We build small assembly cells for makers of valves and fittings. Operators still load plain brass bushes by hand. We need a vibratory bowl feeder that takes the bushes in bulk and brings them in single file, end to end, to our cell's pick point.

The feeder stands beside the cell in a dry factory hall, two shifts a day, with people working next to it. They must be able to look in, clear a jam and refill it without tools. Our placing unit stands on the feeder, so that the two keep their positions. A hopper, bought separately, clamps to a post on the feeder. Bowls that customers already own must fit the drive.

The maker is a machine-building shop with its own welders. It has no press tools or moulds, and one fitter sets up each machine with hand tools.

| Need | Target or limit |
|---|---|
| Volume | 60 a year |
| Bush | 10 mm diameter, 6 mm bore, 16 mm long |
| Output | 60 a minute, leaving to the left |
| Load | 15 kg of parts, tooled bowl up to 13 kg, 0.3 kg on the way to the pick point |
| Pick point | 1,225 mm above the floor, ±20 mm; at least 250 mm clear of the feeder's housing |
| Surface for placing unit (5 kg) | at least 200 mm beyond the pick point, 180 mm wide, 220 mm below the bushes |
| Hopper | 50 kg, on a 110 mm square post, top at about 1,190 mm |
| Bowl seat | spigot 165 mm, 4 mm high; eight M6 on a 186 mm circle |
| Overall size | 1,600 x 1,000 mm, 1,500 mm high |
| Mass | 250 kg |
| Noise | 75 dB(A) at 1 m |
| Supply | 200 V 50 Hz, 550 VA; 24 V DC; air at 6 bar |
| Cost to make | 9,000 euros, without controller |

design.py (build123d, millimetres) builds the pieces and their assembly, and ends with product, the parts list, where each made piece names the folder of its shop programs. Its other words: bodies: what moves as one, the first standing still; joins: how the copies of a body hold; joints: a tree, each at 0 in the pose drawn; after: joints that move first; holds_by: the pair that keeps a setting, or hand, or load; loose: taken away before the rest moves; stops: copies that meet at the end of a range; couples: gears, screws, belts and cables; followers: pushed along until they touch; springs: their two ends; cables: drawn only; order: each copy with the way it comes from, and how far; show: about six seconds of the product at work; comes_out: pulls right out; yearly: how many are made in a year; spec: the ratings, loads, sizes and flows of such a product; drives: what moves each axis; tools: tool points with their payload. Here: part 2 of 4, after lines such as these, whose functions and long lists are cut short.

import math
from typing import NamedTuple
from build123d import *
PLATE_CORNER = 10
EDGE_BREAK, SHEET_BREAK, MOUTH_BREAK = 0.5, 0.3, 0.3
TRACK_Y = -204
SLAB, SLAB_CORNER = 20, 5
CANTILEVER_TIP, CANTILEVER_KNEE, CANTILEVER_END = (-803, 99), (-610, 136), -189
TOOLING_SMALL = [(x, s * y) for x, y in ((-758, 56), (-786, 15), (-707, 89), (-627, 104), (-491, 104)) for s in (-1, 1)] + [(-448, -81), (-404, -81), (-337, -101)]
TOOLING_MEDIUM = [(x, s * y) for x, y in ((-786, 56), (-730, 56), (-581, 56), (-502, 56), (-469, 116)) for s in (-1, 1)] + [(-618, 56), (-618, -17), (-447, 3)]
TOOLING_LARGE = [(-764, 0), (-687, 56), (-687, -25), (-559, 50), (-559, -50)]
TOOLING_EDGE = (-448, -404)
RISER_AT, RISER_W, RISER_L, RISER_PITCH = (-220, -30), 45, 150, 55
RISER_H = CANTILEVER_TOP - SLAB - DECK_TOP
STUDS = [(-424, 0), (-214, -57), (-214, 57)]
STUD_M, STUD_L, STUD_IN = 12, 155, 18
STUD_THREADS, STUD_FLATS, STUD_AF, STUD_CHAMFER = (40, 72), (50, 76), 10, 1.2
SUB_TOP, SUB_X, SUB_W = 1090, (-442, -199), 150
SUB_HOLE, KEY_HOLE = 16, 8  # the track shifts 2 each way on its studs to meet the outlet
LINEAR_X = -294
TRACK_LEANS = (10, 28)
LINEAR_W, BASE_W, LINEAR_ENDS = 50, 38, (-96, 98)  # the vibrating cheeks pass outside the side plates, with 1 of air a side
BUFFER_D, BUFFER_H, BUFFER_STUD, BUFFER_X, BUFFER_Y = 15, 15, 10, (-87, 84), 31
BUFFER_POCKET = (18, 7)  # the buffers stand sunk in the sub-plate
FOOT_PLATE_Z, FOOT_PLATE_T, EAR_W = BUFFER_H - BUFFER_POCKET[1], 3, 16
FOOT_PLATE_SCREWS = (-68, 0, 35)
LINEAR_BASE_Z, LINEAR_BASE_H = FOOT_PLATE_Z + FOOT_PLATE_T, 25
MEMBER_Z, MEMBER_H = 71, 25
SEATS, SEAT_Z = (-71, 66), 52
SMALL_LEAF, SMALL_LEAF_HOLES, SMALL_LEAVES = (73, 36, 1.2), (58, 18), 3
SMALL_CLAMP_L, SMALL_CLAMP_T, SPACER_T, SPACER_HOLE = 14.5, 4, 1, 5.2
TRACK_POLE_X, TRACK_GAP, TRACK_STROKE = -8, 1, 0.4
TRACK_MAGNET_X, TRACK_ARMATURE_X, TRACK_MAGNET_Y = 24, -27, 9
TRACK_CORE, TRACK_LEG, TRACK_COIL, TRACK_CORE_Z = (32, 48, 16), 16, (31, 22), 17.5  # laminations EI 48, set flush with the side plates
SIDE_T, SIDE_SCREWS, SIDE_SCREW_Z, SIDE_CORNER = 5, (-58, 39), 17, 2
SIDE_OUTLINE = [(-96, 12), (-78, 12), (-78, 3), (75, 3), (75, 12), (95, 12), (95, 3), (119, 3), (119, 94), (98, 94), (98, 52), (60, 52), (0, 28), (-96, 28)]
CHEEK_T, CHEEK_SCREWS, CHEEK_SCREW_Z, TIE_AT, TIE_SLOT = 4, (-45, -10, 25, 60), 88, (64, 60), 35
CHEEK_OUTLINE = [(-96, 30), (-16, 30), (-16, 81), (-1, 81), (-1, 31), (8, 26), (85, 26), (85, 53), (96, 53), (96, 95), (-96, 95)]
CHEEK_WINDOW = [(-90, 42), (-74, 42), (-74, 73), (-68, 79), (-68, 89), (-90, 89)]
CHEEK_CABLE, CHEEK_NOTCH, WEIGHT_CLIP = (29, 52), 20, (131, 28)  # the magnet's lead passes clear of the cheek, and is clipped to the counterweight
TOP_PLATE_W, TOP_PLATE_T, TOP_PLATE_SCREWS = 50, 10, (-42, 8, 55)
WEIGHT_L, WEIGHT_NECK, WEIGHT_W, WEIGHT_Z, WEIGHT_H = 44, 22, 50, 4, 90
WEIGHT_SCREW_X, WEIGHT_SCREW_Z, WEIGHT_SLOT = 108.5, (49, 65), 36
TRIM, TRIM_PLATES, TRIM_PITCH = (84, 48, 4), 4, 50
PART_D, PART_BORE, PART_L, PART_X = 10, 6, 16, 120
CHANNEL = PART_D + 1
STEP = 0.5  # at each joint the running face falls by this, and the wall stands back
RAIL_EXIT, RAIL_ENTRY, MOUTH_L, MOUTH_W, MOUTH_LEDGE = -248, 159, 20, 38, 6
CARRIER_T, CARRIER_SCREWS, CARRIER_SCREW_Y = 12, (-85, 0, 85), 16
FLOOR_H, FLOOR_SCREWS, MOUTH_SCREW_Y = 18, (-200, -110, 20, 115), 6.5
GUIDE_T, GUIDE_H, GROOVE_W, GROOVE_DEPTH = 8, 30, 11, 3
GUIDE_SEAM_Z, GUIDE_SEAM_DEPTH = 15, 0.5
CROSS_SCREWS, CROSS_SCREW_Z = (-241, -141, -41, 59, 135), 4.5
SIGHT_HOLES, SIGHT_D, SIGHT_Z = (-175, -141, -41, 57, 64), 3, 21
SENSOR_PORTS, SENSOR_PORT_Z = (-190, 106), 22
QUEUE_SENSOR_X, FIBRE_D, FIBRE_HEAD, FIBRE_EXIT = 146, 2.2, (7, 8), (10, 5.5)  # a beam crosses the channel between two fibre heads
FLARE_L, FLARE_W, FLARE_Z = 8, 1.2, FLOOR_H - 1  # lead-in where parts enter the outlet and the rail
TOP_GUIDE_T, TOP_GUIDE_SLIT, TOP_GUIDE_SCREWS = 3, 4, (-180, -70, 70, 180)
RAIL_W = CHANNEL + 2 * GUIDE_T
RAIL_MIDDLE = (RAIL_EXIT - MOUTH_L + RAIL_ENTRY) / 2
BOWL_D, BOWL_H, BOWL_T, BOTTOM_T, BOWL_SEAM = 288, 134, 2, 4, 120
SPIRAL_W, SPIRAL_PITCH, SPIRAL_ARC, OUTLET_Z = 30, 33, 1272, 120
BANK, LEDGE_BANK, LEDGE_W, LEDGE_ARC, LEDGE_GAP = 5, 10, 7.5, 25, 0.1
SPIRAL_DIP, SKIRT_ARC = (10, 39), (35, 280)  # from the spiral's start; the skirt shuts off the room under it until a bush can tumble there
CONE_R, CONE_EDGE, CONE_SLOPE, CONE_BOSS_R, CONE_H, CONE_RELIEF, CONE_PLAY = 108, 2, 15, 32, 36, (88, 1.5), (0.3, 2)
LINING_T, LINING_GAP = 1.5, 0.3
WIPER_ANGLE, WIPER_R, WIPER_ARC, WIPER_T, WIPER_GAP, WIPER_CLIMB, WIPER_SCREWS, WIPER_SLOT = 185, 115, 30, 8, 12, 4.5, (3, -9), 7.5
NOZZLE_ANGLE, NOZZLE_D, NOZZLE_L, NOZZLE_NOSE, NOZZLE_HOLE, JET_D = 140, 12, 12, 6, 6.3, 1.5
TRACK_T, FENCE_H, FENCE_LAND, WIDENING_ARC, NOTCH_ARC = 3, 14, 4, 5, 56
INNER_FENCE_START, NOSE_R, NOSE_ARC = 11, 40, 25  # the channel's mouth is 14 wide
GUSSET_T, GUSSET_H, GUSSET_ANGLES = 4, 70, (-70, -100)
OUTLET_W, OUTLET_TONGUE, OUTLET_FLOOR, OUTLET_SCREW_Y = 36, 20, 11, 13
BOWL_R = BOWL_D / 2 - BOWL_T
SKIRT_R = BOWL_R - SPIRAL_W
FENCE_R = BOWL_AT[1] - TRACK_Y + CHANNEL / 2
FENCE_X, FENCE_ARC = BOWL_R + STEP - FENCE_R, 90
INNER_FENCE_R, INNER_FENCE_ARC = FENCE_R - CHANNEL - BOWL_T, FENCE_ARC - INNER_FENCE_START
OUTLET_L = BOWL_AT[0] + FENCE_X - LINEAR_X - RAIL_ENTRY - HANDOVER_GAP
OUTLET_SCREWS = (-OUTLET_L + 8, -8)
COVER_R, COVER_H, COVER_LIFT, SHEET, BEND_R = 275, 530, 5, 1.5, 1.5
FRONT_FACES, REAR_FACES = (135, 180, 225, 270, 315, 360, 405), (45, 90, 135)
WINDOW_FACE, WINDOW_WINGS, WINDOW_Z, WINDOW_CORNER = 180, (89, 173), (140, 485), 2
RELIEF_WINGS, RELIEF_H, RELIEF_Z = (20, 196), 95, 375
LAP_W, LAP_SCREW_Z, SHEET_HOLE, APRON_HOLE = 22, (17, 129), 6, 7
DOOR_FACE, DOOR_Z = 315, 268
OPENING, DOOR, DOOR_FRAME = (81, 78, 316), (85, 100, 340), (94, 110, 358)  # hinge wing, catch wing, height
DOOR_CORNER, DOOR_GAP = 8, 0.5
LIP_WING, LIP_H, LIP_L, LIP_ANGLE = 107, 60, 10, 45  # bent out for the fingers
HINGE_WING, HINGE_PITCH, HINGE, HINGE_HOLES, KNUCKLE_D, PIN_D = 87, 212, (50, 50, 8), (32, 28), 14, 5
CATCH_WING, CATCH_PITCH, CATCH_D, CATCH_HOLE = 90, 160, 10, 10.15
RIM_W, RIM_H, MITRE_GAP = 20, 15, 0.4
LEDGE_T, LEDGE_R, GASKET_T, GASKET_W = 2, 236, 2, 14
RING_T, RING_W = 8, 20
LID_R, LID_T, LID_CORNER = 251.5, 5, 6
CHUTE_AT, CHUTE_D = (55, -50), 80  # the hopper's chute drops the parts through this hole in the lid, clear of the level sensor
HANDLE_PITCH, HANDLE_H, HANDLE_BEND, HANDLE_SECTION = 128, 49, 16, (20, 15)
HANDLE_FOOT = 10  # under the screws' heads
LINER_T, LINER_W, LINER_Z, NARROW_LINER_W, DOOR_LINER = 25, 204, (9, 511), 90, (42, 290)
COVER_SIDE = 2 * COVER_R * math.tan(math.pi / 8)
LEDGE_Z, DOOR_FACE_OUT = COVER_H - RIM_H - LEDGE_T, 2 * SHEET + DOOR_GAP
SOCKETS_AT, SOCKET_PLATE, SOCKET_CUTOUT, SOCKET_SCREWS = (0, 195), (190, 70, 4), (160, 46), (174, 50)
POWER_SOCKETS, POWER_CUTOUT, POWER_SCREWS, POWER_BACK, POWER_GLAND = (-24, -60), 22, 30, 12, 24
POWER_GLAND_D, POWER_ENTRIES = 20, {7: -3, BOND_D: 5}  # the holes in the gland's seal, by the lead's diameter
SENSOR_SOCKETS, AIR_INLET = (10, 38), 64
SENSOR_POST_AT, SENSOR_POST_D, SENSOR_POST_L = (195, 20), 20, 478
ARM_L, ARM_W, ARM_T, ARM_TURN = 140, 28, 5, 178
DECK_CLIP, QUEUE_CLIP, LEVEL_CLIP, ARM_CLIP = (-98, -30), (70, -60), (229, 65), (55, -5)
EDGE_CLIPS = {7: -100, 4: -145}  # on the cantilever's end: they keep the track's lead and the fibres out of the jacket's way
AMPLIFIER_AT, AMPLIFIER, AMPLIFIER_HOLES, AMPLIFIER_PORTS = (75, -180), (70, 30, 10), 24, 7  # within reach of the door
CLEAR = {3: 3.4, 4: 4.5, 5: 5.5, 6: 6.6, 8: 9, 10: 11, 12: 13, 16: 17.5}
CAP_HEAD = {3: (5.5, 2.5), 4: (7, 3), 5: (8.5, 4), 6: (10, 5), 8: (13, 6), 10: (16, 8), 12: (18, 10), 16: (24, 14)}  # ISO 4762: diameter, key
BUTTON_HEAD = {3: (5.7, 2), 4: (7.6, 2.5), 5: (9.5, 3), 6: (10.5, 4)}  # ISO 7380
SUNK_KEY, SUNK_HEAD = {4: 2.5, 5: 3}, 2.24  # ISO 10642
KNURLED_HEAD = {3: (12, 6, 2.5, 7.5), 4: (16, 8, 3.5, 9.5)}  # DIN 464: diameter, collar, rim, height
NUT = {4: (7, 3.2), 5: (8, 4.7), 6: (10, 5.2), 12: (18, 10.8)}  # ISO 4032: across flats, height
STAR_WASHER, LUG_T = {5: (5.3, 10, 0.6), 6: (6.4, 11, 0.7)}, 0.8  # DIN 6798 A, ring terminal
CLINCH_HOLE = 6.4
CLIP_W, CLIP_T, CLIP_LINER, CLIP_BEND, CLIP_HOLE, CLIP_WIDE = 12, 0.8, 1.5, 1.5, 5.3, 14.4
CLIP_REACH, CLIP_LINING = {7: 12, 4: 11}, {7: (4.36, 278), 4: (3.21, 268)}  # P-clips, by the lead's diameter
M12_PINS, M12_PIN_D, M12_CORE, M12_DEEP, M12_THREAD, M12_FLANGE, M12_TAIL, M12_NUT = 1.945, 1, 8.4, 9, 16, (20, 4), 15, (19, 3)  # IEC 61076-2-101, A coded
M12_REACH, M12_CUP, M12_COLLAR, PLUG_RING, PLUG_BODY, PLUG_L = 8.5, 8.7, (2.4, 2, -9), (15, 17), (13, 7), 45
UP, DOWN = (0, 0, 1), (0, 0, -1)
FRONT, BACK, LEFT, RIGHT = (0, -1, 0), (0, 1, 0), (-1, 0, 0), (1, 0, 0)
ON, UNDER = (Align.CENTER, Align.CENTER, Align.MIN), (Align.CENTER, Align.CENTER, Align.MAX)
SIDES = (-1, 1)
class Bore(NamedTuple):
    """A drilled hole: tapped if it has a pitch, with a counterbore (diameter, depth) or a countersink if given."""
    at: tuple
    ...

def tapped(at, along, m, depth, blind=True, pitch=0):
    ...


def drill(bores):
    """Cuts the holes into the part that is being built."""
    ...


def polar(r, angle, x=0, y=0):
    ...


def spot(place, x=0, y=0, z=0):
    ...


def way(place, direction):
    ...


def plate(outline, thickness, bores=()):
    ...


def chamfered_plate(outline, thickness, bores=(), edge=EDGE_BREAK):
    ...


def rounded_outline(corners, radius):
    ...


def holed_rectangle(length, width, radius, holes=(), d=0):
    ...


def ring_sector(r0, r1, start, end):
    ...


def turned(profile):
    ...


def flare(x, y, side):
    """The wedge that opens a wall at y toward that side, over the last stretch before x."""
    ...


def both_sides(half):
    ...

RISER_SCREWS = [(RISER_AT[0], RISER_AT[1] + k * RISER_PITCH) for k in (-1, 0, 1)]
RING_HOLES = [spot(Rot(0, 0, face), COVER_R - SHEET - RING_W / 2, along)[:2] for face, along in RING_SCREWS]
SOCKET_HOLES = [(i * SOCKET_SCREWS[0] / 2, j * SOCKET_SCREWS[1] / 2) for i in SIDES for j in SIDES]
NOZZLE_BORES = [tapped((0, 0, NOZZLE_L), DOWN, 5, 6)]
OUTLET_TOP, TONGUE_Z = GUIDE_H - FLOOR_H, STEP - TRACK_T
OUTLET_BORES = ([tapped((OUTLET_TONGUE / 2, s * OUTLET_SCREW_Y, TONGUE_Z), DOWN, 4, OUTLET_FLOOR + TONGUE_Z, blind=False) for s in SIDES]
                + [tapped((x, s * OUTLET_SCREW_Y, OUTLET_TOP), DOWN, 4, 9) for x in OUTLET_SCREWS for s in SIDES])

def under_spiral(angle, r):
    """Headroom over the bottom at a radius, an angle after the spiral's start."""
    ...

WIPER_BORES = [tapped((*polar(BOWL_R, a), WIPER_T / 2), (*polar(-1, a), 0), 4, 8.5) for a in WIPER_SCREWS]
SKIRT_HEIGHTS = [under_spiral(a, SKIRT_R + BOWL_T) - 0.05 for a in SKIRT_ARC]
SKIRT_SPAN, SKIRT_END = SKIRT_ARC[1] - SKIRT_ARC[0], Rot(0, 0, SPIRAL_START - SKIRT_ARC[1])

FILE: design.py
def make_skirt():
    """A strip on edge whose top follows the spiral; it starts on +x and rises clockwise."""
    with BuildPart() as skirt:
        extrude(ring_sector(SKIRT_R, SKIRT_R + BOWL_T, -SKIRT_SPAN, 0), amount=SKIRT_HEIGHTS[1] + 1)
        with BuildSketch(Plane.XZ):
            with Locations((SKIRT_R, SKIRT_HEIGHTS[0])):
                Rectangle(4 * BOWL_T, SPIRAL_PITCH - 1, align=(Align.CENTER, Align.MIN))
        sweep(path=Edge.make_helix(SPIRAL_PITCH, SPIRAL_PITCH * (SKIRT_SPAN + 10) / 360, SKIRT_R, lefthand=True), is_frenet=True, mode=Mode.SUBTRACT)
    return skirt.part


def make_skirt_end():
    ends = (SKIRT_R, BOWL_R - 0.1)
    return plate(rounded_outline([(r, 0) for r in ends] + [(r, under_spiral(SKIRT_ARC[1], r) - 0.05) for r in ends[::-1]], 0.5), BOWL_T)


def make_bowl_lining():
    """Covers the floor from the skirt's end to the spiral's start, which lies on +x."""
    return plate(ring_sector(CONE_R + 1, BOWL_R - LINING_GAP, LINING_GAP, 360 - SKIRT_ARC[1] - 1 - LINING_GAP), LINING_T)


def make_wiper():
    """A wedge on the wall: lying parts pass under it, standing and stacked ones are steered off the track."""
    wall, half = BOWL_R - 0.05, WIPER_ARC / 2
    with BuildPart() as wiper:
        with BuildSketch() as outline:
            with BuildLine():
                Polyline(polar(wall, half), polar(wall - 1.5, half), polar(WIPER_R, -half), polar(wall, -half))
                CenterArc((0, 0), wall, -half, WIPER_ARC)
            make_face()
            fillet(outline.vertices().sort_by(Axis.X)[0], 3)
        extrude(amount=WIPER_T)
        drill(WIPER_BORES)
    return wiper.part


def make_outer_fence():
    return plate(ring_sector(FENCE_R, FENCE_R + BOWL_T, -FENCE_ARC, 0), FENCE_H)


def make_inner_fence():
    """Runs clockwise from +x; before that, its nose curves away from the channel."""
    with BuildPart() as fence:
        with BuildSketch():
            add(ring_sector(INNER_FENCE_R, INNER_FENCE_R + BOWL_T, -INNER_FENCE_ARC, 0))
            with Locations((INNER_FENCE_R - NOSE_R, 0)):
                add(ring_sector(NOSE_R, NOSE_R + BOWL_T, 0, NOSE_ARC))
        extrude(amount=FENCE_H)
    return fence.part


def make_outer_track():
    """Takes the single file from the ledge, widens, and carries it between the fences to the outlet."""
    outer, inner = FENCE_R + BOWL_T + FENCE_LAND, INNER_FENCE_R - FENCE_LAND
    with BuildPart() as track:
        with BuildSketch():
            with BuildLine():
                Polyline((outer, 0), (FENCE_R - STEP - LEDGE_W, 0), polar(inner, -WIDENING_ARC))
                CenterArc((0, 0), inner, -WIDENING_ARC, WIDENING_ARC - FENCE_ARC)
                Line((0, -inner), (0, -outer))
                CenterArc((0, 0), outer, -FENCE_ARC, FENCE_ARC)
            make_face()
            with Locations((OUTLET_TONGUE / 2, CHANNEL / 2 - FENCE_R)):
                Rectangle(OUTLET_TONGUE, OUTLET_W + 2)
                with Locations(*[(0, s * OUTLET_SCREW_Y) for s in SIDES]):
                    Circle(CLEAR[4] / 2, mode=Mode.SUBTRACT)
        extrude(amount=TRACK_T)
    return track.part


def gusset(angle):
    reach = FENCE_X * math.cos(math.radians(angle)) + math.sqrt(FENCE_R ** 2 - (FENCE_X * math.sin(math.radians(angle))) ** 2) - BOWL_D / 2 + 3
    return plate(rounded_outline([(0, 0), (0, -GUSSET_H), (8, -GUSSET_H), (reach, -8), (reach, 0)], 1), GUSSET_T)


def make_short_gusset():
    return gusset(GUSSET_ANGLES[0])


def make_long_gusset():
    return gusset(GUSSET_ANGLES[1])


def make_air_nozzle():
    with BuildPart() as nozzle:
        Cylinder(NOZZLE_D / 2, NOZZLE_L, align=ON)
        Cylinder(NOZZLE_NOSE / 2, BOWL_T, align=UNDER)
        drill(NOZZLE_BORES + [Bore((0, 0, -BOWL_T), UP, JET_D, NOZZLE_L)])
    return nozzle.part


def make_outlet():
    """Channel that hands the parts over to the rail; its running face lies in z = 0."""
    ahead = (Align.MAX, Align.CENTER, Align.MIN)
    with BuildPart() as outlet:
        with Locations((0, 0, -OUTLET_FLOOR)):
            Box(OUTLET_L, OUTLET_W, OUTLET_FLOOR + OUTLET_TOP, align=ahead)
            Box(OUTLET_TONGUE, OUTLET_W, OUTLET_FLOOR + TONGUE_Z, align=(Align.MIN, Align.CENTER, Align.MIN))
        Box(OUTLET_L, CHANNEL, OUTLET_TOP, align=ahead, mode=Mode.SUBTRACT)
        for side in SIDES:
            extrude(flare(0, side * CHANNEL / 2, side), amount=OUTLET_TOP, mode=Mode.SUBTRACT)
        drill(OUTLET_BORES)
    return outlet.part


def make_outlet_cover():
    with BuildPart() as cover:
        with BuildSketch():
            add(holed_rectangle(OUTLET_L - 1, OUTLET_W + 2, 2, [(x + OUTLET_L / 2, s * OUTLET_SCREW_Y) for x in OUTLET_SCREWS for s in SIDES], CLEAR[4]))
            SlotOverall(OUTLET_L - 12, TOP_GUIDE_SLIT, mode=Mode.SUBTRACT)
        extrude(amount=TOP_GUIDE_T)
    return cover.part


# ================================================================ track support
RISER_BORES = [tapped((0, k * RISER_PITCH, z), along, 10, 24) for z, along in ((RISER_H, DOWN), (0, UP)) for k in (-1, 0, 1)]
CANTILEVER_X = STUDS[0][0]
CANTILEVER_BORES = ([tapped((x - CANTILEVER_X, y, SLAB), DOWN, m, SLAB, blind=False) for m, spots in ((5, TOOLING_SMALL), (8, TOOLING_MEDIUM), (STUD_M, STUDS)) for x, y in spots]
                    + [Bore((x - CANTILEVER_X, y, SLAB), DOWN, CLEAR[10], SLAB) for x, y in TOOLING_LARGE + [(x, y - TRACK_Y) for x, y in RISER_SCREWS]]
                    + [tapped((x - CANTILEVER_X, -CANTILEVER_KNEE[1], SLAB / 2), BACK, 5, 10) for x in TOOLING_EDGE]
                    + [tapped((CANTILEVER_END - CANTILEVER_X, y - TRACK_Y, SLAB / 2), LEFT, 5, 10) for y in EDGE_CLIPS.values()])
BUFFERS = [(x, s * BUFFER_Y) for x in BUFFER_X for s in SIDES]
SUB_BORES = ([Bore((x - LINEAR_X, y, SLAB), DOWN, SUB_HOLE, SLAB) for x, y in STUDS]
             + [Bore((TRACK_MAGNET_X, s * TRACK_MAGNET_Y, SLAB), DOWN, KEY_HOLE, SLAB) for s in SIDES])  # the magnet gap is set through these
BUFFER_BORES = [tapped((*p, SLAB), DOWN, 4, SLAB, blind=False)._replace(counterbore=BUFFER_POCKET) for p in BUFFERS]


def make_riser():
    with BuildPart() as riser:
        Box(RISER_W, RISER_L, RISER_H, align=ON)
        drill(RISER_BORES)
    return riser.part


def cantilever_outline():
    (tip_x, tip_y), (knee_x, knee_y) = CANTILEVER_TIP, CANTILEVER_KNEE
    tongue_x, tongue_y = RISER_AT[0] - RISER_W / 2, RISER_AT[1] + RISER_L / 2 - TRACK_Y
    corners = [(tip_x, -tip_y), (knee_x, -knee_y), (CANTILEVER_END, -knee_y), (CANTILEVER_END, tongue_y), (tongue_x, tongue_y), (tongue_x, knee_y), (knee_x, knee_y), (tip_x, tip_y)]
    return rounded_outline([(x - CANTILEVER_X, y) for x, y in corners], PLATE_CORNER)


def make_cantilever():
    return chamfered_plate(cantilever_outline(), SLAB, CANTILEVER_BORES)


def make_height_stud():
    r = STUD_M / 2
    with BuildPart() as stud:
        Cylinder(r, STUD_L, align=ON)
        chamfer(stud.edges().filter_by(GeomType.CIRCLE), STUD_CHAMFER)
        with Locations(*[(0, s * (STUD_AF / 2 + r), STUD_FLATS[0]) for s in SIDES]):
            Box(STUD_M, STUD_M, STUD_FLATS[1] - STUD_FLATS[0], align=ON, mode=Mode.SUBTRACT)
    return stud.part


def sub_outline():
    return rounded_outline(both_sides([(x - LINEAR_X, SUB_W / 2) for x in SUB_X]), SLAB_CORNER)


def make_sub_plate():
    with BuildPart() as sub:
        extrude(sub_outline(), amount=SLAB)
        drill(SUB_BORES + BUFFER_BORES)
    return sub.part


# ================================================================ linear drive
# Each pack's own frame: x up along the leaves, z out of its seat.
SMALL_PACKS = [Pos(x, 0, SEAT_Z) * Rot(0, lean, 0) * Plane((0, 0, 0), x_dir=UP, z_dir=out).location for x, lean, out in zip(SEATS, TRACK_LEANS, (LEFT, RIGHT))]
SMALL_LEVELS = [SPACER_T + k * (SMALL_LEAF[2] + SPACER_T) for k in range(SMALL_LEAVES)]
SMALL_PACK_T = SMALL_LEVELS[-1] + SMALL_LEAF[2]
SMALL_HOLES = [(0, s * SMALL_LEAF_HOLES[1] / 2) for s in SIDES]


def small_seat_bores(end, z):
    return [tapped(spot(Pos(0, 0, -z) * p, end * SMALL_LEAF_HOLES[0] / 2, y), way(p, DOWN), 5, 11) for p in SMALL_PACKS for _, y in SMALL_HOLES]


LINEAR_BASE_SEAT_BORES = small_seat_bores(-1, LINEAR_BASE_Z)
LINEAR_BASE_BORES = ([Bore((TRACK_MAGNET_X, s * TRACK_MAGNET_Y, 0), UP, CLEAR[4] + 0.5, LINEAR_BASE_H, counterbore=(9, 7)) for s in SIDES]
                     + [tapped((x, 0, 0), UP, 4, 9) for x in FOOT_PLATE_SCREWS])
LINEAR_BASE_SIDE_BORES = [tapped((x, s * BASE_W / 2, SIDE_SCREW_Z - LINEAR_BASE_Z), (0, -s, 0), 6, 11) for x in SIDE_SCREWS for s in SIDES]
MEMBER_SEAT_BORES = small_seat_bores(1, MEMBER_Z)
MEMBER_BORES = ([Bore((TRACK_ARMATURE_X, s * TRACK_MAGNET_Y, MEMBER_H), DOWN, CLEAR[4], MEMBER_H, counterbore=(8, 9)) for s in SIDES]
                + [tapped((x, 0, MEMBER_H), DOWN, 5, 12) for x in TOP_PLATE_SCREWS])
MEMBER_SIDE_BORES = [tapped((x, s * LINEAR_W / 2, CHEEK_SCREW_Z - MEMBER_Z), (0, -s, 0), 4, 9.5) for x in CHEEK_SCREWS for s in SIDES]
CARRIER_HOLES = [(x, s * CARRIER_SCREW_Y) for x in CARRIER_SCREWS for s in SIDES]
TOP_PLATE_BORES = ([Bore((x, 0, TOP_PLATE_T), DOWN, CLEAR[5], TOP_PLATE_T, countersink=5 * SUNK_HEAD) for x in TOP_PLATE_SCREWS]
                   + [tapped((*p, TOP_PLATE_T), DOWN, 4, TOP_PLATE_T, blind=False) for p in CARRIER_HOLES])
WEIGHT_SIDE_BORES = [tapped((WEIGHT_SCREW_X - LINEAR_ENDS[1], s * BASE_W / 2, z - WEIGHT_Z), (0, -s, 0), 6, 11) for z in WEIGHT_SCREW_Z for s in SIDES]
WEIGHT_END_BORES = [tapped((WEIGHT_L, 0, (WEIGHT_H + s * TRIM_PITCH) / 2), LEFT, 6, 22) for s in SIDES]
WEIGHT_CLIP_BORE = tapped((WEIGHT_CLIP[0] - LINEAR_ENDS[1], WEIGHT_W / 2, WEIGHT_CLIP[1] + CLIP_REACH[7] - WEIGHT_Z), FRONT, 5, 8)
TRACK_MAGNET_BORES = [tapped((TRACK_MAGNET_X - TRACK_POLE_X, s * TRACK_MAGNET_Y, 0), UP, 4, 9) for s in SIDES]
TRACK_ARMATURE_BORES = [tapped((TRACK_ARMATURE_X - TRACK_POLE_X, s * TRACK_MAGNET_Y, 0), DOWN, 4, 12) for s in SIDES]
TIE_BORES = [tapped((0, 0, z), along, 4, 10) for z, along in ((0, UP), (LINEAR_W, DOWN))]


def seat_x(k, z):
    return SEATS[k] + (z - SEAT_Z) * math.tan(math.radians(TRACK_LEANS[k]))


def spring_block(z, width, height, bores):
    """A bar whose two leaning ends are the seats of the spring packs."""
    with BuildPart() as block:
        with BuildSketch(Plane.XZ):
            Polygon((seat_x(0, z), 0), (seat_x(1, z), 0), (seat_x(1, z + height), height), (seat_x(0, z + height), height), align=None)
        extrude(amount=width / 2, both=True)
        drill(bores)
    return block.part


def make_linear_base():
    return spring_block(LINEAR_BASE_Z, BASE_W, LINEAR_BASE_H, LINEAR_BASE_SEAT_BORES + LINEAR_BASE_BORES + LINEAR_BASE_SIDE_BORES)


def make_vibrating_member():
    return spring_block(MEMBER_Z, LINEAR_W, MEMBER_H, MEMBER_SEAT_BORES + MEMBER_BORES + MEMBER_SIDE_BORES)


def make_track_leaf():
    return plate(holed_rectangle(*SMALL_LEAF[:2], 2, [(s * SMALL_LEAF_HOLES[0] / 2, y) for s in SIDES for _, y in SMALL_HOLES], CLEAR[5]), SMALL_LEAF[2])


def make_track_spacer():
    return plate(holed_rectangle(SMALL_CLAMP_L, SMALL_LEAF[1], 2, SMALL_HOLES, SPACER_HOLE), SPACER_T)


def make_track_clamp():
    return plate(holed_rectangle(SMALL_CLAMP_L, SMALL_LEAF[1], 2, SMALL_HOLES, CLEAR[5]), SMALL_CLAMP_T)


def make_foot_plate():
    with BuildPart() as foot:
        with BuildSketch():
            with Locations((sum(BUFFER_X) / 2, 0)):
                Rectangle(BUFFER_X[1] - BUFFER_X[0], BASE_W - 1)
            with Locations(*[(x, 0) for x in BUFFER_X]):
                RectangleRounded(EAR_W, 2 * BUFFER_Y + EAR_W, 4)
            with Locations(*BUFFERS, *[(x, 0) for x in FOOT_PLATE_SCREWS]):
                Circle(CLEAR[4] / 2, mode=Mode.SUBTRACT)
            with Locations(*[(TRACK_MAGNET_X, s * TRACK_MAGNET_Y) for s in SIDES]):  # the key reaches the magnet's screws here
                Circle(5, mode=Mode.SUBTRACT)
        extrude(amount=FOOT_PLATE_T)
    return foot.part


def make_side_plate():
    with BuildPart() as side:
        with BuildSketch():
            add(rounded_outline(SIDE_OUTLINE, SIDE_CORNER))
            with Locations(*[(x, SIDE_SCREW_Z) for x in SIDE_SCREWS]):
                Circle(CLEAR[6] / 2, mode=Mode.SUBTRACT)
            with Locations((WEIGHT_SCREW_X, sum(WEIGHT_SCREW_Z) / 2)):
                SlotOverall(WEIGHT_SLOT, CLEAR[6], rotation=90, mode=Mode.SUBTRACT)
        extrude(amount=SIDE_T)
    return side.part


def cheek(cable_notch):
    with BuildPart() as part:
        with BuildSketch():
            add(rounded_outline(CHEEK_OUTLINE, 1.5))
            add(rounded_outline(CHEEK_WINDOW, 2), mode=Mode.SUBTRACT)
            with Locations(*[(x, CHEEK_SCREW_Z) for x in CHEEK_SCREWS]):
                Circle(CLEAR[4] / 2, mode=Mode.SUBTRACT)
            with Locations((TIE_AT[0] + TIE_SLOT / 2, TIE_AT[1])):  # open to the rear edge
                SlotCenterToCenter(TIE_SLOT, CLEAR[4], mode=Mode.SUBTRACT)
            if cable_notch:
                with Locations((CHEEK_CABLE[0], CHEEK_CABLE[1] / 2)):  # open to the lower edge
                    SlotCenterToCenter(CHEEK_CABLE[1], CHEEK_NOTCH, rotation=90, mode=Mode.SUBTRACT)
        extrude(amount=CHEEK_T)
    return part.part


def make_front_cheek():
    return cheek(False)


def make_rear_cheek():
    return cheek(True)


def top_plate_outline():
    return rounded_outline(both_sides([(LINEAR_ENDS[0] - 1, TOP_PLATE_W / 2), (LINEAR_ENDS[1] - 2, TOP_PLATE_W / 2)]), 2)


def make_top_plate():
    return plate(top_plate_outline(), TOP_PLATE_T, TOP_PLATE_BORES)


def make_counterweight():
    forward = (Align.MIN, Align.CENTER, Align.MIN)
    with BuildPart() as weight:
        Box(WEIGHT_NECK, BASE_W, WEIGHT_H, align=forward)
        with Locations((WEIGHT_NECK, 0, 0)):
            Box(WEIGHT_L - WEIGHT_NECK, WEIGHT_W, WEIGHT_H, align=forward)
        drill(WEIGHT_SIDE_BORES + WEIGHT_END_BORES + [WEIGHT_CLIP_BORE])
    return weight.part


def make_trim_plate():
    return plate(holed_rectangle(*TRIM[:2], 3, [(s * TRIM_PITCH / 2, 0) for s in SIDES], CLEAR[6]), TRIM[2])


def make_track_magnet():
    """Potted coil on an E core, on its block; the poles lie in x = 0."""
    ahead = (Align.MIN, Align.CENTER, Align.CENTER)
    with BuildPart() as magnet:
        with Locations((1.5 * TRACK_LEG, 0, 16)):
            Box(18, 30, 32, align=ahead)
        with Locations((0, 0, TRACK_CORE_Z)):
            Box(*TRACK_CORE, align=ahead)
            with Locations(*[(0, s * TRACK_LEG * 0.75, 0) for s in SIDES]):
                Box(1.5 * TRACK_LEG, TRACK_LEG / 2, TRACK_CORE[2], align=ahead, mode=Mode.SUBTRACT)
        with BuildSketch(Plane.YZ.offset(1)):
            with Locations((0, TRACK_CORE_Z)):
                RectangleRounded(TRACK_COIL[0], TRACK_COIL[0], 7)
        extrude(amount=TRACK_COIL[1])
        drill(TRACK_MAGNET_BORES)
    return magnet.part


def make_track_armature():
    hung = (Align.MAX, Align.CENTER, Align.MAX)
    with BuildPart() as armature:
        with Locations((-TRACK_GAP - 8, 0, 0)):
            Box(20, 32, 26, align=hung)
        with Locations((-TRACK_GAP, 0, LINEAR_BASE_Z + LINEAR_BASE_H + TRACK_CORE_Z + TRACK_CORE[2] / 2 - MEMBER_Z)):
            Box(TRACK_LEG / 2, *TRACK_CORE[1:], align=hung)
        drill(TRACK_ARMATURE_BORES)
    return armature.part


def make_cheek_tie():
    with BuildPart() as tie:
        with BuildSketch():
            RegularPolygon(NUT[4][0] / 2, 6, major_radius=False)
        extrude(amount=LINEAR_W)
        drill(TIE_BORES)
    return tie.part


# ================================================================ rail: z = 0 on the carrier
MOUTH_HOLES = [(-MOUTH_L / 2, s * MOUTH_SCREW_Y) for s in SIDES]
FLOOR_HOLES = [(x, 0) for x in FLOOR_SCREWS] + [(RAIL_EXIT + x, y) for x, y in MOUTH_HOLES]
CARRIER_BORES = ([Bore((*p, CARRIER_T), DOWN, CLEAR[4], CARRIER_T, countersink=4 * SUNK_HEAD) for p in CARRIER_HOLES]
                 + [Bore((*p, 0), UP, CLEAR[4], CARRIER_T, countersink=4 * SUNK_HEAD) for p in FLOOR_HOLES])
FLOOR_BORES = ([tapped((x, 0, 0), UP, 4, 9.5) for x in FLOOR_SCREWS] + [Bore((x, -CHANNEL / 2, CROSS_SCREW_Z), BACK, CLEAR[4], CHANNEL) for x in CROSS_SCREWS])
MOUTH_BORES = [tapped((*p, 0), UP, 4, 9.5) for p in MOUTH_HOLES]
GUIDE_EDGE_BORES = [tapped((RAIL_MIDDLE + x, 0, GUIDE_H), DOWN, 3, 6.5) for x in TOP_GUIDE_SCREWS]
FRONT_GUIDE_BORES = ([Bore((x, -GUIDE_T / 2, CROSS_SCREW_Z), BACK, CLEAR[4], GUIDE_T) for x in CROSS_SCREWS]
                     + [Bore((x, -GUIDE_T / 2, SIGHT_Z), BACK, SIGHT_D, GUIDE_T) for x in SIGHT_HOLES]
                     + [tapped((x, -GUIDE_T / 2, SENSOR_PORT_Z), BACK, m, GUIDE_T, blind=False) for m, spots in ((6, SENSOR_PORTS), (4, [QUEUE_SENSOR_X])) for x in spots])
REAR_GUIDE_BORES = ([tapped((x, GUIDE_T / 2, CROSS_SCREW_Z), FRONT, 4, GUIDE_T, blind=False) for x in CROSS_SCREWS]
                    + [tapped((QUEUE_SENSOR_X, GUIDE_T / 2, SENSOR_PORT_Z), FRONT, 4, GUIDE_T, blind=False)])
TOP_GUIDE_W = (RAIL_W - TOP_GUIDE_SLIT) / 2


def carrier_outline():
    front, rear = LINEAR_ENDS[0] - 2, LINEAR_ENDS[1] - 2
    return rounded_outline(both_sides([(RAIL_EXIT - MOUTH_L + 2, RAIL_W / 2), (front, RAIL_W / 2), (front, TOP_PLATE_W / 2), (rear, TOP_PLATE_W / 2), (rear, RAIL_W / 2), (RAIL_ENTRY - 4, RAIL_W / 2)]), 3)


def make_rail_carrier():
    return chamfered_plate(carrier_outline(), CARRIER_T, CARRIER_BORES, SHEET_BREAK)


def make_rail_floor():
    with BuildPart() as floor:
        with Locations((RAIL_EXIT, 0, 0)):
            Box(RAIL_ENTRY - RAIL_EXIT, CHANNEL, FLOOR_H, align=(Align.MIN, Align.CENTER, Align.MIN))
        chamfer(floor.edges().filter_by(Axis.Y).group_by(Axis.X)[-1].sort_by(Axis.Z)[-1], STEP)
        drill(FLOOR_BORES)
    return floor.part


def side_guide(side, bores):
    with BuildPart() as guide:
        with Locations((RAIL_EXIT, 0, 0)):
            Box(RAIL_ENTRY - RAIL_EXIT, GUIDE_T, GUIDE_H, align=(Align.MIN, Align.CENTER, Align.MIN))
        with Locations(*[(x, side * GUIDE_T / 2, 0) for x in CARRIER_SCREWS]):  # grooves let the carrier's screws pass
            Box(GROOVE_W, 2 * GROOVE_DEPTH, GUIDE_H, align=ON, mode=Mode.SUBTRACT)
        chamfer(guide.faces().group_by(Axis.Y, reverse=side > 0)[0].edges(), SHEET_BREAK)
        with BuildSketch(Plane.YZ.offset(RAIL_EXIT)):  # a fine V runs along the outer face
            with Locations((side * GUIDE_T / 2, GUIDE_SEAM_Z)):
                RegularPolygon(GUIDE_SEAM_DEPTH, 4)
        extrude(amount=RAIL_ENTRY - RAIL_EXIT, mode=Mode.SUBTRACT)
        extrude(Pos(0, 0, FLARE_Z) * flare(RAIL_ENTRY, -side * GUIDE_T / 2, side), amount=GUIDE_H, mode=Mode.SUBTRACT)
        drill(bores + GUIDE_EDGE_BORES)
    return guide.part


def make_front_guide():
    return side_guide(-1, FRONT_GUIDE_BORES)


def make_rear_guide():
    return side_guide(1, REAR_GUIDE_BORES)


def top_guide_outline():
    return holed_rectangle(RAIL_ENTRY - RAIL_EXIT + MOUTH_L, TOP_GUIDE_W, 1.5, [(x, (TOP_GUIDE_W - GUIDE_T) / 2) for x in TOP_GUIDE_SCREWS], CLEAR[3])


def make_top_guide():
    return chamfered_plate(top_guide_outline(), TOP_GUIDE_T, edge=SHEET_BREAK)


def make_rail_mouth():
    ahead = (Align.MAX, Align.CENTER, Align.MIN)
    with BuildPart() as mouth:
        Box(MOUTH_L, MOUTH_W, MOUTH_LEDGE, align=ahead)
        Box(MOUTH_L, RAIL_W, GUIDE_H, align=ahead)
        with Locations((0, 0, FLOOR_H - STEP)):
            Box(MOUTH_L, CHANNEL + 2 * STEP, GUIDE_H, align=ahead, mode=Mode.SUBTRACT)
        drill(MOUTH_BORES)
    return mouth.part


def make_fed_part():
    return turned([(PART_BORE / 2, 0), (PART_D / 2, 0), (PART_D / 2, PART_L), (PART_BORE / 2, PART_L)])


# ================================================================ sound cover
# A "wing" is measured from a corner of the shell's outside: back along the face before it if negative, on along the next if positive.
def wing(face, distance, z=0, out=0):
    """A frame on the shell beside the corner that follows a face: x along the shell, y up, z outward."""
    turn, along = (face, COVER_SIDE / 2 + distance) if distance < 0 else (face + 45, distance - COVER_SIDE / 2)
    return Rot(0, 0, turn) * Plane((COVER_R + out, along, z), x_dir=BACK, z_dir=RIGHT).location


def octagon(r, corner):
    with BuildSketch() as outline:
        RegularPolygon(r, 8, major_radius=False, rotation=22.5)
        fillet(outline.vertices(), corner)
    return outline.sketch


def folded_band(faces, first, last, out=0):
    """Section of a sheet that follows some faces of the shell, from a place along the first face to one along the last."""
    r = COVER_R + out
    lines = [[spot(Rot(0, 0, faces[0]), side, first)[:2], *[polar(side / math.cos(math.pi / 8), f + 22.5) for f in faces[:-1]], spot(Rot(0, 0, faces[-1]), side, last)[:2]] for side in (r, r - SHEET)]
    with BuildSketch() as band:
        with BuildLine():
            FilletPolyline(*lines[0], radius=BEND_R + SHEET + out)
            FilletPolyline(*lines[1], radius=BEND_R + out)
            Line(lines[0][0], lines[1][0])
            Line(lines[0][-1], lines[1][-1])
        make_face()
    return band.sketch

def corner_patch(face, wings, height, z, radius):
    """The room of a rounded rectangle that is wrapped round a corner."""
    with BuildPart() as patch:
        for side, reach in zip(SIDES, wings):
            with BuildSketch(Plane(wing(face, side * reach, z))) as outline:
                Rectangle(reach + 6, height, align=(Align.MIN if side < 0 else Align.MAX, Align.CENTER))
                fillet(outline.vertices().group_by(Axis.X)[0 if side < 0 else -1], radius)
            extrude(amount=8, both=True)
    return patch.part


def punched(frames, d):
    return [Bore(spot(f, z=4), way(f, DOWN), d, 8) for f in frames]


LAP_HOLES = [wing(WINDOW_FACE, s * (reach + LAP_W / 2), z) for s, reach in zip(SIDES, WINDOW_WINGS) for z in LAP_SCREW_Z]
HINGE_Z = [DOOR_Z + s * HINGE_PITCH / 2 for s in SIDES]
FIXED_HOLES, DOOR_HOLES = ([wing(DOOR_FACE, -HINGE_WING + side * HINGE_HOLES[0] / 2, z + s * HINGE_HOLES[1] / 2) for z in HINGE_Z for s in SIDES] for side in SIDES)
CATCH_HOLES = [wing(DOOR_FACE, CATCH_WING, DOOR_Z + s * CATCH_PITCH / 2) for s in SIDES]
APRON_WINGS, APRON_Z = [reach + LAP_W for reach in WINDOW_WINGS], (1, WINDOW_Z[0])
RING_BORES = [tapped((*p, RING_T), DOWN, 6, RING_T, blind=False) for p in RING_HOLES]
RIM_L = 2 * (COVER_R - SHEET - RIM_W / 2) * math.tan(math.pi / 8) - MITRE_GAP
LID_BORES = [Bore((0, s * HANDLE_PITCH / 2, LID_T), DOWN, CLEAR[6], LID_T) for s in SIDES]
HANDLE_BORES = [Bore((0, s * HANDLE_PITCH / 2, HANDLE_H), DOWN, CLEAR[6], HANDLE_H, counterbore=(11, HANDLE_H - HANDLE_FOOT)) for s in SIDES]


def shell(faces):
    with BuildPart() as sheet:
        with BuildSketch(Plane.XY.offset(COVER_LIFT)):
            add(folded_band(faces, 0, 0))
        extrude(amount=COVER_H - COVER_LIFT)
    return sheet.part


def cut_edges(sheet):
    """The edges at which a sheet's two sides meet its cut faces."""
    across = sheet.edges().filter_by(lambda edge: abs(edge.length - SHEET) < 0.01)
    return [edge for face in sheet.faces() if set(face.edges()) & set(across) for edge in face.edges() if edge not in across]


def make_front_shell():
    with BuildPart() as front:
        add(shell(FRONT_FACES))
        add(corner_patch(WINDOW_FACE, WINDOW_WINGS, 2 * WINDOW_Z[1], 0, WINDOW_CORNER), mode=Mode.SUBTRACT)  # open below, so that the cover drops over the track
        add(corner_patch(WINDOW_FACE, RELIEF_WINGS, RELIEF_H, RELIEF_Z, WINDOW_CORNER), mode=Mode.SUBTRACT)  # relief beside the counterweight
        add(corner_patch(DOOR_FACE, OPENING[:2], OPENING[2], DOOR_Z, DOOR_CORNER), mode=Mode.SUBTRACT)
        chamfer(cut_edges(front), SHEET_BREAK)
        drill(punched(LAP_HOLES, CLINCH_HOLE) + punched(FIXED_HOLES, SHEET_HOLE))
    return front.part


def make_rear_shell():
    with BuildPart() as rear:
        add(shell(REAR_FACES))
        chamfer(cut_edges(rear), SHEET_BREAK)
    return rear.part


def corner_sheet(face, wings, z0, z1, out):
    with BuildPart() as sheet:
        with BuildSketch(Plane.XY.offset(z0)):
            add(folded_band((face, face + 45), COVER_SIDE / 2 - wings[0], wings[1] - COVER_SIDE / 2, out))
        extrude(amount=z1 - z0)
    return sheet.part


def make_apron():
    with BuildPart() as apron:
        add(corner_sheet(WINDOW_FACE, APRON_WINGS, *APRON_Z, SHEET))
        chamfer(cut_edges(apron), SHEET_BREAK)
        drill(punched(LAP_HOLES, APRON_HOLE))
    return apron.part


def make_joint_strip():
    span = LAP_SCREW_Z[1] - LAP_SCREW_Z[0]
    return plate(holed_rectangle(LAP_W, span + LAP_W, 3, [(0, s * span / 2) for s in SIDES], SHEET_HOLE), SHEET)


def make_door_frame():
    with BuildPart() as frame:
        add(corner_sheet(DOOR_FACE, (COVER_SIDE * 0.6, COVER_SIDE * 0.6), 0, COVER_H, SHEET))
        with BuildPart(mode=Mode.INTERSECT):
            add(corner_patch(DOOR_FACE, DOOR_FRAME[:2], DOOR_FRAME[2], DOOR_Z, DOOR_CORNER))
            with Locations(*[wing(DOOR_FACE, -HINGE_WING, z) for z in HINGE_Z]):  # ears under the hinges
                Box(HINGE[0], HINGE[1], 8)
        add(corner_patch(DOOR_FACE, OPENING[:2], OPENING[2], DOOR_Z, DOOR_CORNER), mode=Mode.SUBTRACT)
        chamfer(cut_edges(frame), SHEET_BREAK)
        drill(punched(FIXED_HOLES, SHEET_HOLE) + punched(CATCH_HOLES, CATCH_HOLE))
    return frame.part


def make_door():
    lip = wing(DOOR_FACE, LIP_WING, DOOR_Z, DOOR_FACE_OUT)
    with BuildPart() as door:
        add(corner_sheet(DOOR_FACE, (COVER_SIDE * 0.6, COVER_SIDE * 0.6), 0, COVER_H, DOOR_FACE_OUT))
        with BuildPart(mode=Mode.INTERSECT):
            add(corner_patch(DOOR_FACE, DOOR[:2], DOOR[2], DOOR_Z, DOOR_CORNER))
            with Locations(lip):
                Box(LIP_L, LIP_H, 8, align=(Align.MAX, Align.CENTER, Align.CENTER))
        with BuildSketch(Plane(lip * Pos(0, 0, BEND_R) * Rot(90, 0, 0))):
            add(ring_sector(BEND_R, BEND_R + SHEET, -90, LIP_ANGLE - 90))
            with Locations(Rot(0, 0, LIP_ANGLE) * Pos(0, -BEND_R)):
                Rectangle(LIP_L, SHEET, align=(Align.MIN, Align.MAX))
        extrude(amount=LIP_H / 2, both=True)
        chamfer(cut_edges(door), SHEET_BREAK)
        drill(punched(DOOR_HOLES, CLEAR[5]))
    return door.part


PACKER_W = HINGE[0] / 2 - 3


def make_hinge_packer():
    return plate(holed_rectangle(PACKER_W, HINGE[1], 2, [((HINGE[0] - PACKER_W - HINGE_HOLES[0]) / 2, s * HINGE_HOLES[1] / 2) for s in SIDES], CLEAR[5]), SHEET + DOOR_GAP)


def hinge_leaf(side):
    """A leaf on z = 0 with the pin along y; the fixed one (-1) has the outer knuckles and the pin."""
    width, length, t = HINGE
    with BuildPart() as leaf:
        with BuildSketch():
            with Locations((side * (width / 4 + 0.5), 0)):
                RectangleRounded(width / 2 - 1, length, 3)
        extrude(amount=t)
        with Locations(Location((0, 0, t), (90, 0, 0))):
            Cylinder(KNUCKLE_D / 2, length)
            if side < 0:
                Cylinder(KNUCKLE_D / 2 + 0.4, length / 2, mode=Mode.SUBTRACT)
                Cylinder(PIN_D / 2, length)
            else:
                with Locations(*[(0, 0, s * length / 2) for s in SIDES]):
                    Cylinder(KNUCKLE_D / 2 + 0.4, length / 2 + 0.2, mode=Mode.SUBTRACT)
                Cylinder(PIN_D / 2 + 0.05, length, mode=Mode.SUBTRACT)
        drill([Bore((side * HINGE_HOLES[0] / 2, s * HINGE_HOLES[1] / 2, t), DOWN, CLEAR[5], t, countersink=5 * SUNK_HEAD) for s in SIDES])
    return leaf.part


def ring_outline():
    with BuildSketch() as outline:
        add(octagon(COVER_R - SHEET - 0.1, 3))
        add(octagon(COVER_R - SHEET - RING_W, 5), mode=Mode.SUBTRACT)
        edges = [wing(WINDOW_FACE, s * (reach + LAP_W / 2)) for s, reach in zip(SIDES, WINDOW_WINGS)]
        Polygon(spot(edges[0], z=-30)[:2], spot(edges[0], z=30)[:2], spot(wing(WINDOW_FACE, -1), z=60)[:2], spot(edges[1], z=30)[:2], spot(edges[1], z=-30)[:2], align=None, mode=Mode.SUBTRACT)
    return outline.sketch


def make_foot_ring():
    return plate(ring_outline(), RING_T, RING_BORES)


def make_rim_bar():
    lean = math.tan(math.pi / 8) * RIM_W
    with BuildPart() as bar:
        with BuildSketch(Plane.YZ):
            RectangleRounded(RIM_W, RIM_H, 1.5 * SHEET)
            RectangleRounded(RIM_W - 2 * SHEET, RIM_H - 2 * SHEET, 0.5 * SHEET, mode=Mode.SUBTRACT)
        extrude(amount=RIM_L, both=True)
        with BuildSketch():
            Polygon((lean - RIM_L / 2, -RIM_W), (RIM_L / 2 - lean, -RIM_W), (RIM_L / 2 + lean, RIM_W), (-RIM_L / 2 - lean, RIM_W), align=None)
        extrude(amount=RIM_H, both=True, mode=Mode.INTERSECT)
    return bar.part


def octagon_ring(outer, inner, thickness):
    with BuildPart() as ring:
        with BuildSketch():
            add(octagon(outer, 3))
            add(octagon(inner, 5), mode=Mode.SUBTRACT)
        extrude(amount=thickness)
    return ring.part


def make_lid_ledge():
    return octagon_ring(COVER_R - SHEET - 0.1, LEDGE_R, LEDGE_T)


def make_lid_gasket():
    return octagon_ring(LID_R, LID_R - GASKET_W, GASKET_T)


def make_lid():
    return plate(octagon(LID_R, LID_CORNER), LID_T, LID_BORES + [Bore((*CHUTE_AT, LID_T), DOWN, CHUTE_D, LID_T)])


def make_bow_handle():
    top = HANDLE_H - HANDLE_SECTION[1] / 2
    with BuildPart() as handle:
        with BuildLine(Plane.YZ) as bow:
            FilletPolyline((-HANDLE_PITCH / 2, 0), (-HANDLE_PITCH / 2, top), (HANDLE_PITCH / 2, top), (HANDLE_PITCH / 2, 0), radius=HANDLE_BEND)
        with BuildSketch():
            with Locations((0, -HANDLE_PITCH / 2)):
                RectangleRounded(*HANDLE_SECTION, 5)
        sweep(path=bow.line)
        drill(HANDLE_BORES)
    return handle.part


LINER_H = LINER_Z[1] - LINER_Z[0]


def make_liner():
    return plate(holed_rectangle(LINER_W, LINER_H, 3), LINER_T)


def make_narrow_liner():
    return plate(holed_rectangle(NARROW_LINER_W, LINER_H, 3), LINER_T)


def make_doorway_liner():
    x, y = LINER_W / 2, LINER_H / 2
    edge, notch = COVER_SIDE / 2 - HINGE_WING - HINGE[0] / 2 - 2, OPENING[2] / 2 + DOOR_Z - sum(LINER_Z) / 2 + 2
    return plate(rounded_outline([(-x, -y), (x, -y), (x, -notch), (edge, -notch), (edge, notch), (x, notch), (x, y), (-x, y)], 3), LINER_T)


def make_door_liner():
    return plate(holed_rectangle(*DOOR_LINER, 3), LINER_T)


# ================================================================ sockets and sensors
POWER_HOLES = [(x, s * POWER_SCREWS / 2) for x in POWER_SOCKETS for s in SIDES]
SOCKET_BORES = ([tapped((*p, SOCKET_PLATE[2]), DOWN, 3, SOCKET_PLATE[2], blind=False) for p in POWER_HOLES]
                + [tapped((AIR_INLET, 0, SOCKET_PLATE[2]), DOWN, 12, SOCKET_PLATE[2], blind=False, pitch=1)])
CLIP_Z, CLIP_GRIP = {d: d / 2 + CLIP_LINER + CLIP_T for d in CLIP_REACH}, 2 * CLIP_T + 0.2
SENSOR_POST_BORES = [tapped((0, 0, z), along, 8, 18) for z, along in ((0, UP), (SENSOR_POST_L, DOWN))]
ARM_BORES = [tapped((ARM_L, 0, ARM_T), DOWN, 12, ARM_T, blind=False, pitch=1), tapped((*ARM_CLIP, ARM_T), DOWN, 5, ARM_T, blind=False)]


def socket_outline():
    with BuildSketch() as outline:
        add(holed_rectangle(*SOCKET_PLATE[:2], 5, SOCKET_HOLES, SHEET_HOLE))
        with Locations(*[(x, 0) for x in POWER_SOCKETS]):
            RectangleRounded(POWER_CUTOUT, POWER_CUTOUT, 2, mode=Mode.SUBTRACT)
        with Locations(*[(x, 0) for x in SENSOR_SOCKETS]):
            Circle(M12_THREAD / 2 + 0.15, mode=Mode.SUBTRACT)
    return outline.sketch


def make_socket_plate():
    return plate(socket_outline(), SOCKET_PLATE[2], SOCKET_BORES)


def make_sensor_post():
    with BuildPart() as post:
        Cylinder(SENSOR_POST_D / 2, SENSOR_POST_L, align=ON)
        drill(SENSOR_POST_BORES)
    return post.part


def arm_outline():
    with BuildSketch() as outline:
        with Locations((ARM_L / 2, 0)):
            SlotCenterToCenter(ARM_L, ARM_W)
        Circle(CLEAR[8] / 2, mode=Mode.SUBTRACT)
    return outline.sketch


def make_sensor_arm():
    return plate(arm_outline(), ARM_T, ARM_BORES)


def make_drive_socket():
    """Bulkhead housing of size 3A with four pins and earth, closed at the back by a gland with a two-hole seal; its flange bears on z = 0."""
    with BuildPart() as socket:
        extrude(holed_rectangle(28, POWER_SCREWS + 10, 5, [(0, s * POWER_SCREWS / 2) for s in SIDES], CLEAR[3]), amount=3)
        extrude(holed_rectangle(26, 23, 3), amount=24)
        extrude(holed_rectangle(21, 21, 2), amount=-POWER_BACK)
        Cylinder(POWER_GLAND_D / 2, POWER_GLAND, align=UNDER)
        drill([Bore((0, y, -POWER_GLAND), UP, d, POWER_GLAND - POWER_BACK) for d, y in POWER_ENTRIES.items()])
        with Locations((0, 0, 16)):
            Cylinder(1.5, 32, rotation=(0, 90, 0))
        with Locations((0, 0, 12)):
            Box(21, 19, 12, align=ON, mode=Mode.SUBTRACT)
            with PolarLocations(6, 5, 90):
                Cylinder(0.75, 8, align=ON)
    return socket.part


def hexagon_fitting(af, h, nose, tail, bore=0):
    """A hexagon on z = 0 with a nose (diameter, length) above it and a threaded tail below."""
    with BuildPart() as fitting:
        with BuildSketch():
            RegularPolygon(af / 2, 6, major_radius=False)
        extrude(amount=h)
        Cylinder(nose[0] / 2, h + nose[1], align=ON)
        Cylinder(tail[0] / 2, tail[1], align=UNDER)
        if bore:
            Cylinder(bore / 2, 200, mode=Mode.SUBTRACT)
    return fitting.part


def make_fibre_head():
    """Right-angle head over its lock nut, which bears on z = 0; the beam runs along z, and the fibre leaves toward +x."""
    (af, h), (reach, level) = FIBRE_HEAD, FIBRE_EXIT
    with BuildPart() as head:
        add(hexagon_fitting(af, 2.2, (4, 1), (4, GUIDE_T - 0.5)))
        with BuildSketch(Plane.XY.offset(h)):
            RegularPolygon(af / 2, 6, major_radius=False, rotation=30)
        extrude(amount=2 * (level - h))
        with Locations((0, 0, level)):
            Cylinder(FIBRE_D / 2 + 0.6, reach, rotation=(0, 90, 0), align=ON)
    return head.part


def make_queue_sensor():
    """Fibre amplifier, lying on its side: the fibres enter at -x, and the lead leaves at +x."""
    return plate(holed_rectangle(*AMPLIFIER[:2], 3, [(s * AMPLIFIER_HOLES / 2, 0) for s in SIDES], CLEAR[3]), AMPLIFIER[2])


def clip_band(d):
    """Steel band of a P-clip: the cable runs along y, the screw stands at +x."""
    r, b, end = d / 2 + CLIP_LINER + CLIP_T / 2, CLIP_BEND + CLIP_T / 2, CLIP_REACH[d] + CLIP_W / 2
    loop_z, leg_z = r + CLIP_T / 2, 1.5 * CLIP_T + 0.2
    fall = math.degrees(math.asin((loop_z - leg_z - b) / (r + b)))
    bend_x = (r + b) * math.cos(math.radians(fall))
    with BuildPart() as band:
        with BuildLine(Plane.XZ) as path:
            Line((end, CLIP_T / 2), (0, CLIP_T / 2))
            CenterArc((0, loop_z), r, -90, -270 - fall)
            CenterArc((bend_x, leg_z + b), b, 180 - fall, 90 + fall)
            Line((bend_x, leg_z), (end, leg_z))
        with BuildSketch(Plane((end, 0, CLIP_T / 2), x_dir=BACK, z_dir=LEFT)):
            Rectangle(CLIP_W, CLIP_T)
        sweep(path=path.line)
        with Locations((CLIP_REACH[d], 0)):
            Cylinder(CLIP_HOLE / 2, 10, mode=Mode.SUBTRACT)
        fillet(band.edges().filter_by(Axis.Z).group_by(Axis.X)[-1], 0.4 * CLIP_W)
    return band.part


def clip_liner(d):
    run, arc = CLIP_LINING[d]
    with BuildPart() as liner:
        with BuildSketch(Plane.YZ) as channel:
            with Locations((0, (CLIP_T + CLIP_LINER - 0.8) / 2)):
                Rectangle(CLIP_WIDE, CLIP_T + CLIP_LINER + 0.8)
            with Locations((0, CLIP_T / 2)):
                Rectangle(CLIP_W + 0.1, CLIP_T + 0.1, mode=Mode.SUBTRACT)
            with Locations((0, -0.5)):
                Rectangle(CLIP_W - 4, 1.2, mode=Mode.SUBTRACT)
        extrude(amount=run)
        revolve(channel.sketch, axis=Axis((0, 0, CLIP_Z[d]), BACK), revolution_arc=arc)
        split(bisect_by=Plane.XY)
    return liner.part


def make_connector_shell():
    """Feed-through: a socket for the sensor's plug above the flange, a plug for the host's lead below."""
    with BuildPart() as shell:
        Cylinder(M12_THREAD / 2, M12_TAIL, align=UNDER)
        Cylinder(M12_FLANGE[0] / 2, M12_FLANGE[1], align=ON)
        chamfer(shell.faces().sort_by(Axis.Z)[-1].edges(), 0.4)
        with Locations((0, 0, 2 - M12_TAIL)):
            Cylinder(6, 2 * M12_TAIL, align=ON, mode=Mode.SUBTRACT)
        with Locations((0, 0, -M12_TAIL)):
            Cylinder(6, M12_REACH, align=UNDER)
            Cylinder(M12_CUP / 2, 2 * M12_REACH, mode=Mode.SUBTRACT)
    return shell.part


def make_connector_insert():
    with BuildPart() as insert:
        with Locations((0, 0, 2 - M12_TAIL)):
            Cylinder(6 - 0.03, M12_TAIL + M12_FLANGE[1] - M12_DEEP - 2, align=ON)
            Cylinder(M12_CORE / 2, M12_TAIL + M12_FLANGE[1] - 2.5, align=ON)
        with Locations((0, M12_CORE / 2, M12_FLANGE[1])):  # keyway of the coding
            Box(0.9, 0.7, 2 * M12_DEEP, mode=Mode.SUBTRACT)
        with GridLocations(2 * M12_PINS, 2 * M12_PINS, 2, 2):
            Cylinder(M12_PIN_D / 2 + 0.23, 3 * M12_TAIL, mode=Mode.SUBTRACT)
            with Locations((0, 0, M12_COLLAR[2])):
                Cylinder(M12_COLLAR[0] / 2 + 0.03, M12_COLLAR[1], mode=Mode.SUBTRACT)
    return insert.part


def make_connector_contacts():
    front = M12_FLANGE[1] - 0.8
    with BuildPart() as contacts:
        with GridLocations(2 * M12_PINS, 2 * M12_PINS, 2, 2):
            with Locations((0, 0, -M12_TAIL)):
                Cylinder(M12_PIN_D / 2 + 0.2, front + M12_TAIL, align=ON)
                Cylinder(M12_PIN_D / 2, M12_REACH - 1.5, align=UNDER)
            with Locations((0, 0, M12_COLLAR[2])):  # moulded into the insert
                Cylinder(M12_COLLAR[0] / 2, M12_COLLAR[1])
            with Locations((0, 0, front)):
                Cylinder(M12_PIN_D / 2 + 0.02, M12_DEEP, align=UNDER, mode=Mode.SUBTRACT)
    return contacts.part


def make_sensor_plug():
    """Moulded on the sensor's lead; its ring bears on z = 0."""
    (ring, ring_l), (body, tail) = PLUG_RING, PLUG_BODY
    with BuildPart() as plug:
        add(turned([(0, 0), (M12_CUP / 2, 0), (M12_CUP / 2, -M12_REACH), (5.6, -M12_REACH), (6, 0.4 - M12_REACH), (6, 0), (ring / 2, 0), (ring / 2, ring_l - M12_REACH), (body / 2, ring_l - M12_REACH),
                    (body / 2, ring_l), (tail / 2, PLUG_L - M12_REACH), (0, PLUG_L - M12_REACH)]))
        with Locations((0, M12_CUP / 2, 0)):  # key of the coding
            Box(0.7, 0.5, M12_REACH, align=UNDER)
        with GridLocations(2 * M12_PINS, 2 * M12_PINS, 2, 2):
            Cylinder(M12_PIN_D / 2, M12_REACH - 1.5, align=UNDER)
    return plug.part


def make_connector_nut():
    with BuildPart() as lock:
        with BuildSketch(Plane.XY.offset(-2)):
            RegularPolygon(M12_NUT[0] / 2, 6, major_radius=False)
            Circle(M12_THREAD / 2 + 0.04, mode=Mode.SUBTRACT)
        extrude(amount=-M12_NUT[1])
    return lock.part


def make_ring_terminal():
    with BuildPart() as lug:
        with BuildSketch():
            Circle(4.75)
            Rectangle(12, 4, align=(Align.MIN, Align.CENTER))
            Circle(2.65, mode=Mode.SUBTRACT)
        extrude(amount=LUG_T)
        with Locations((13, 0, 2.2)):
            Cylinder(2.2, 10, rotation=(0, 90, 0))
    return lug.part


# ================================================================ screws, nuts, washers
def screw(standard, m, length):
    r, tip = m / 2, min(0.12 * m, 0.6)
    if standard == "ISO4762":
        (d, key), top = CAP_HEAD[m], m
        head = [(r, 0), (d / 2, 0), (d / 2, 0.9 * m), (d / 2 - 0.1 * m, m)]
    elif standard == "ISO7380":
        (d, key), top = BUTTON_HEAD[m], 0.55 * m
        head = [(r, 0), (d / 2, 0), (d / 2, 0.15 * top), (0.44 * d, 0.48 * top), (0.35 * d, 0.8 * top), (0.24 * d, top)]
    else:
        d, key, top = SUNK_HEAD * m, SUNK_KEY[m], 0
        head = [(r, r - d / 2), (d / 2, 0)]
    with BuildPart() as part:
        add(turned([(0, -length), (r - tip, -length), (r, tip - length), *head, (0, top)]))
        with BuildSketch(Plane.XY.offset(top)):
            RegularPolygon(key / 2, 6, major_radius=False)
        extrude(amount=-0.55 * m if standard == "ISO4762" else -0.35 * m, mode=Mode.SUBTRACT)
    return part.part


def knurled_screw(m, length):
    r, (d, collar, rim, top) = m / 2, KNURLED_HEAD[m]
    return turned([(0, -length), (r - 0.4, -length), (r, 0.4 - length), (r, 0), (collar / 2, 0), (collar / 2, top - rim), (d / 2, top - rim), (d / 2, top), (0, top)])


def nut(m, af, h):
    corner = af / math.sqrt(3)
    with BuildPart() as part:
        add(turned([(m / 2, 0), (af / 2, 0), (corner + 0.1, 0.065 * af), (corner + 0.1, h - 0.065 * af), (af / 2, h), (m / 2, h)]))
        with BuildSketch():
            RegularPolygon(af / 2, 6, major_radius=False)
        extrude(amount=h, mode=Mode.INTERSECT)
    return part.part
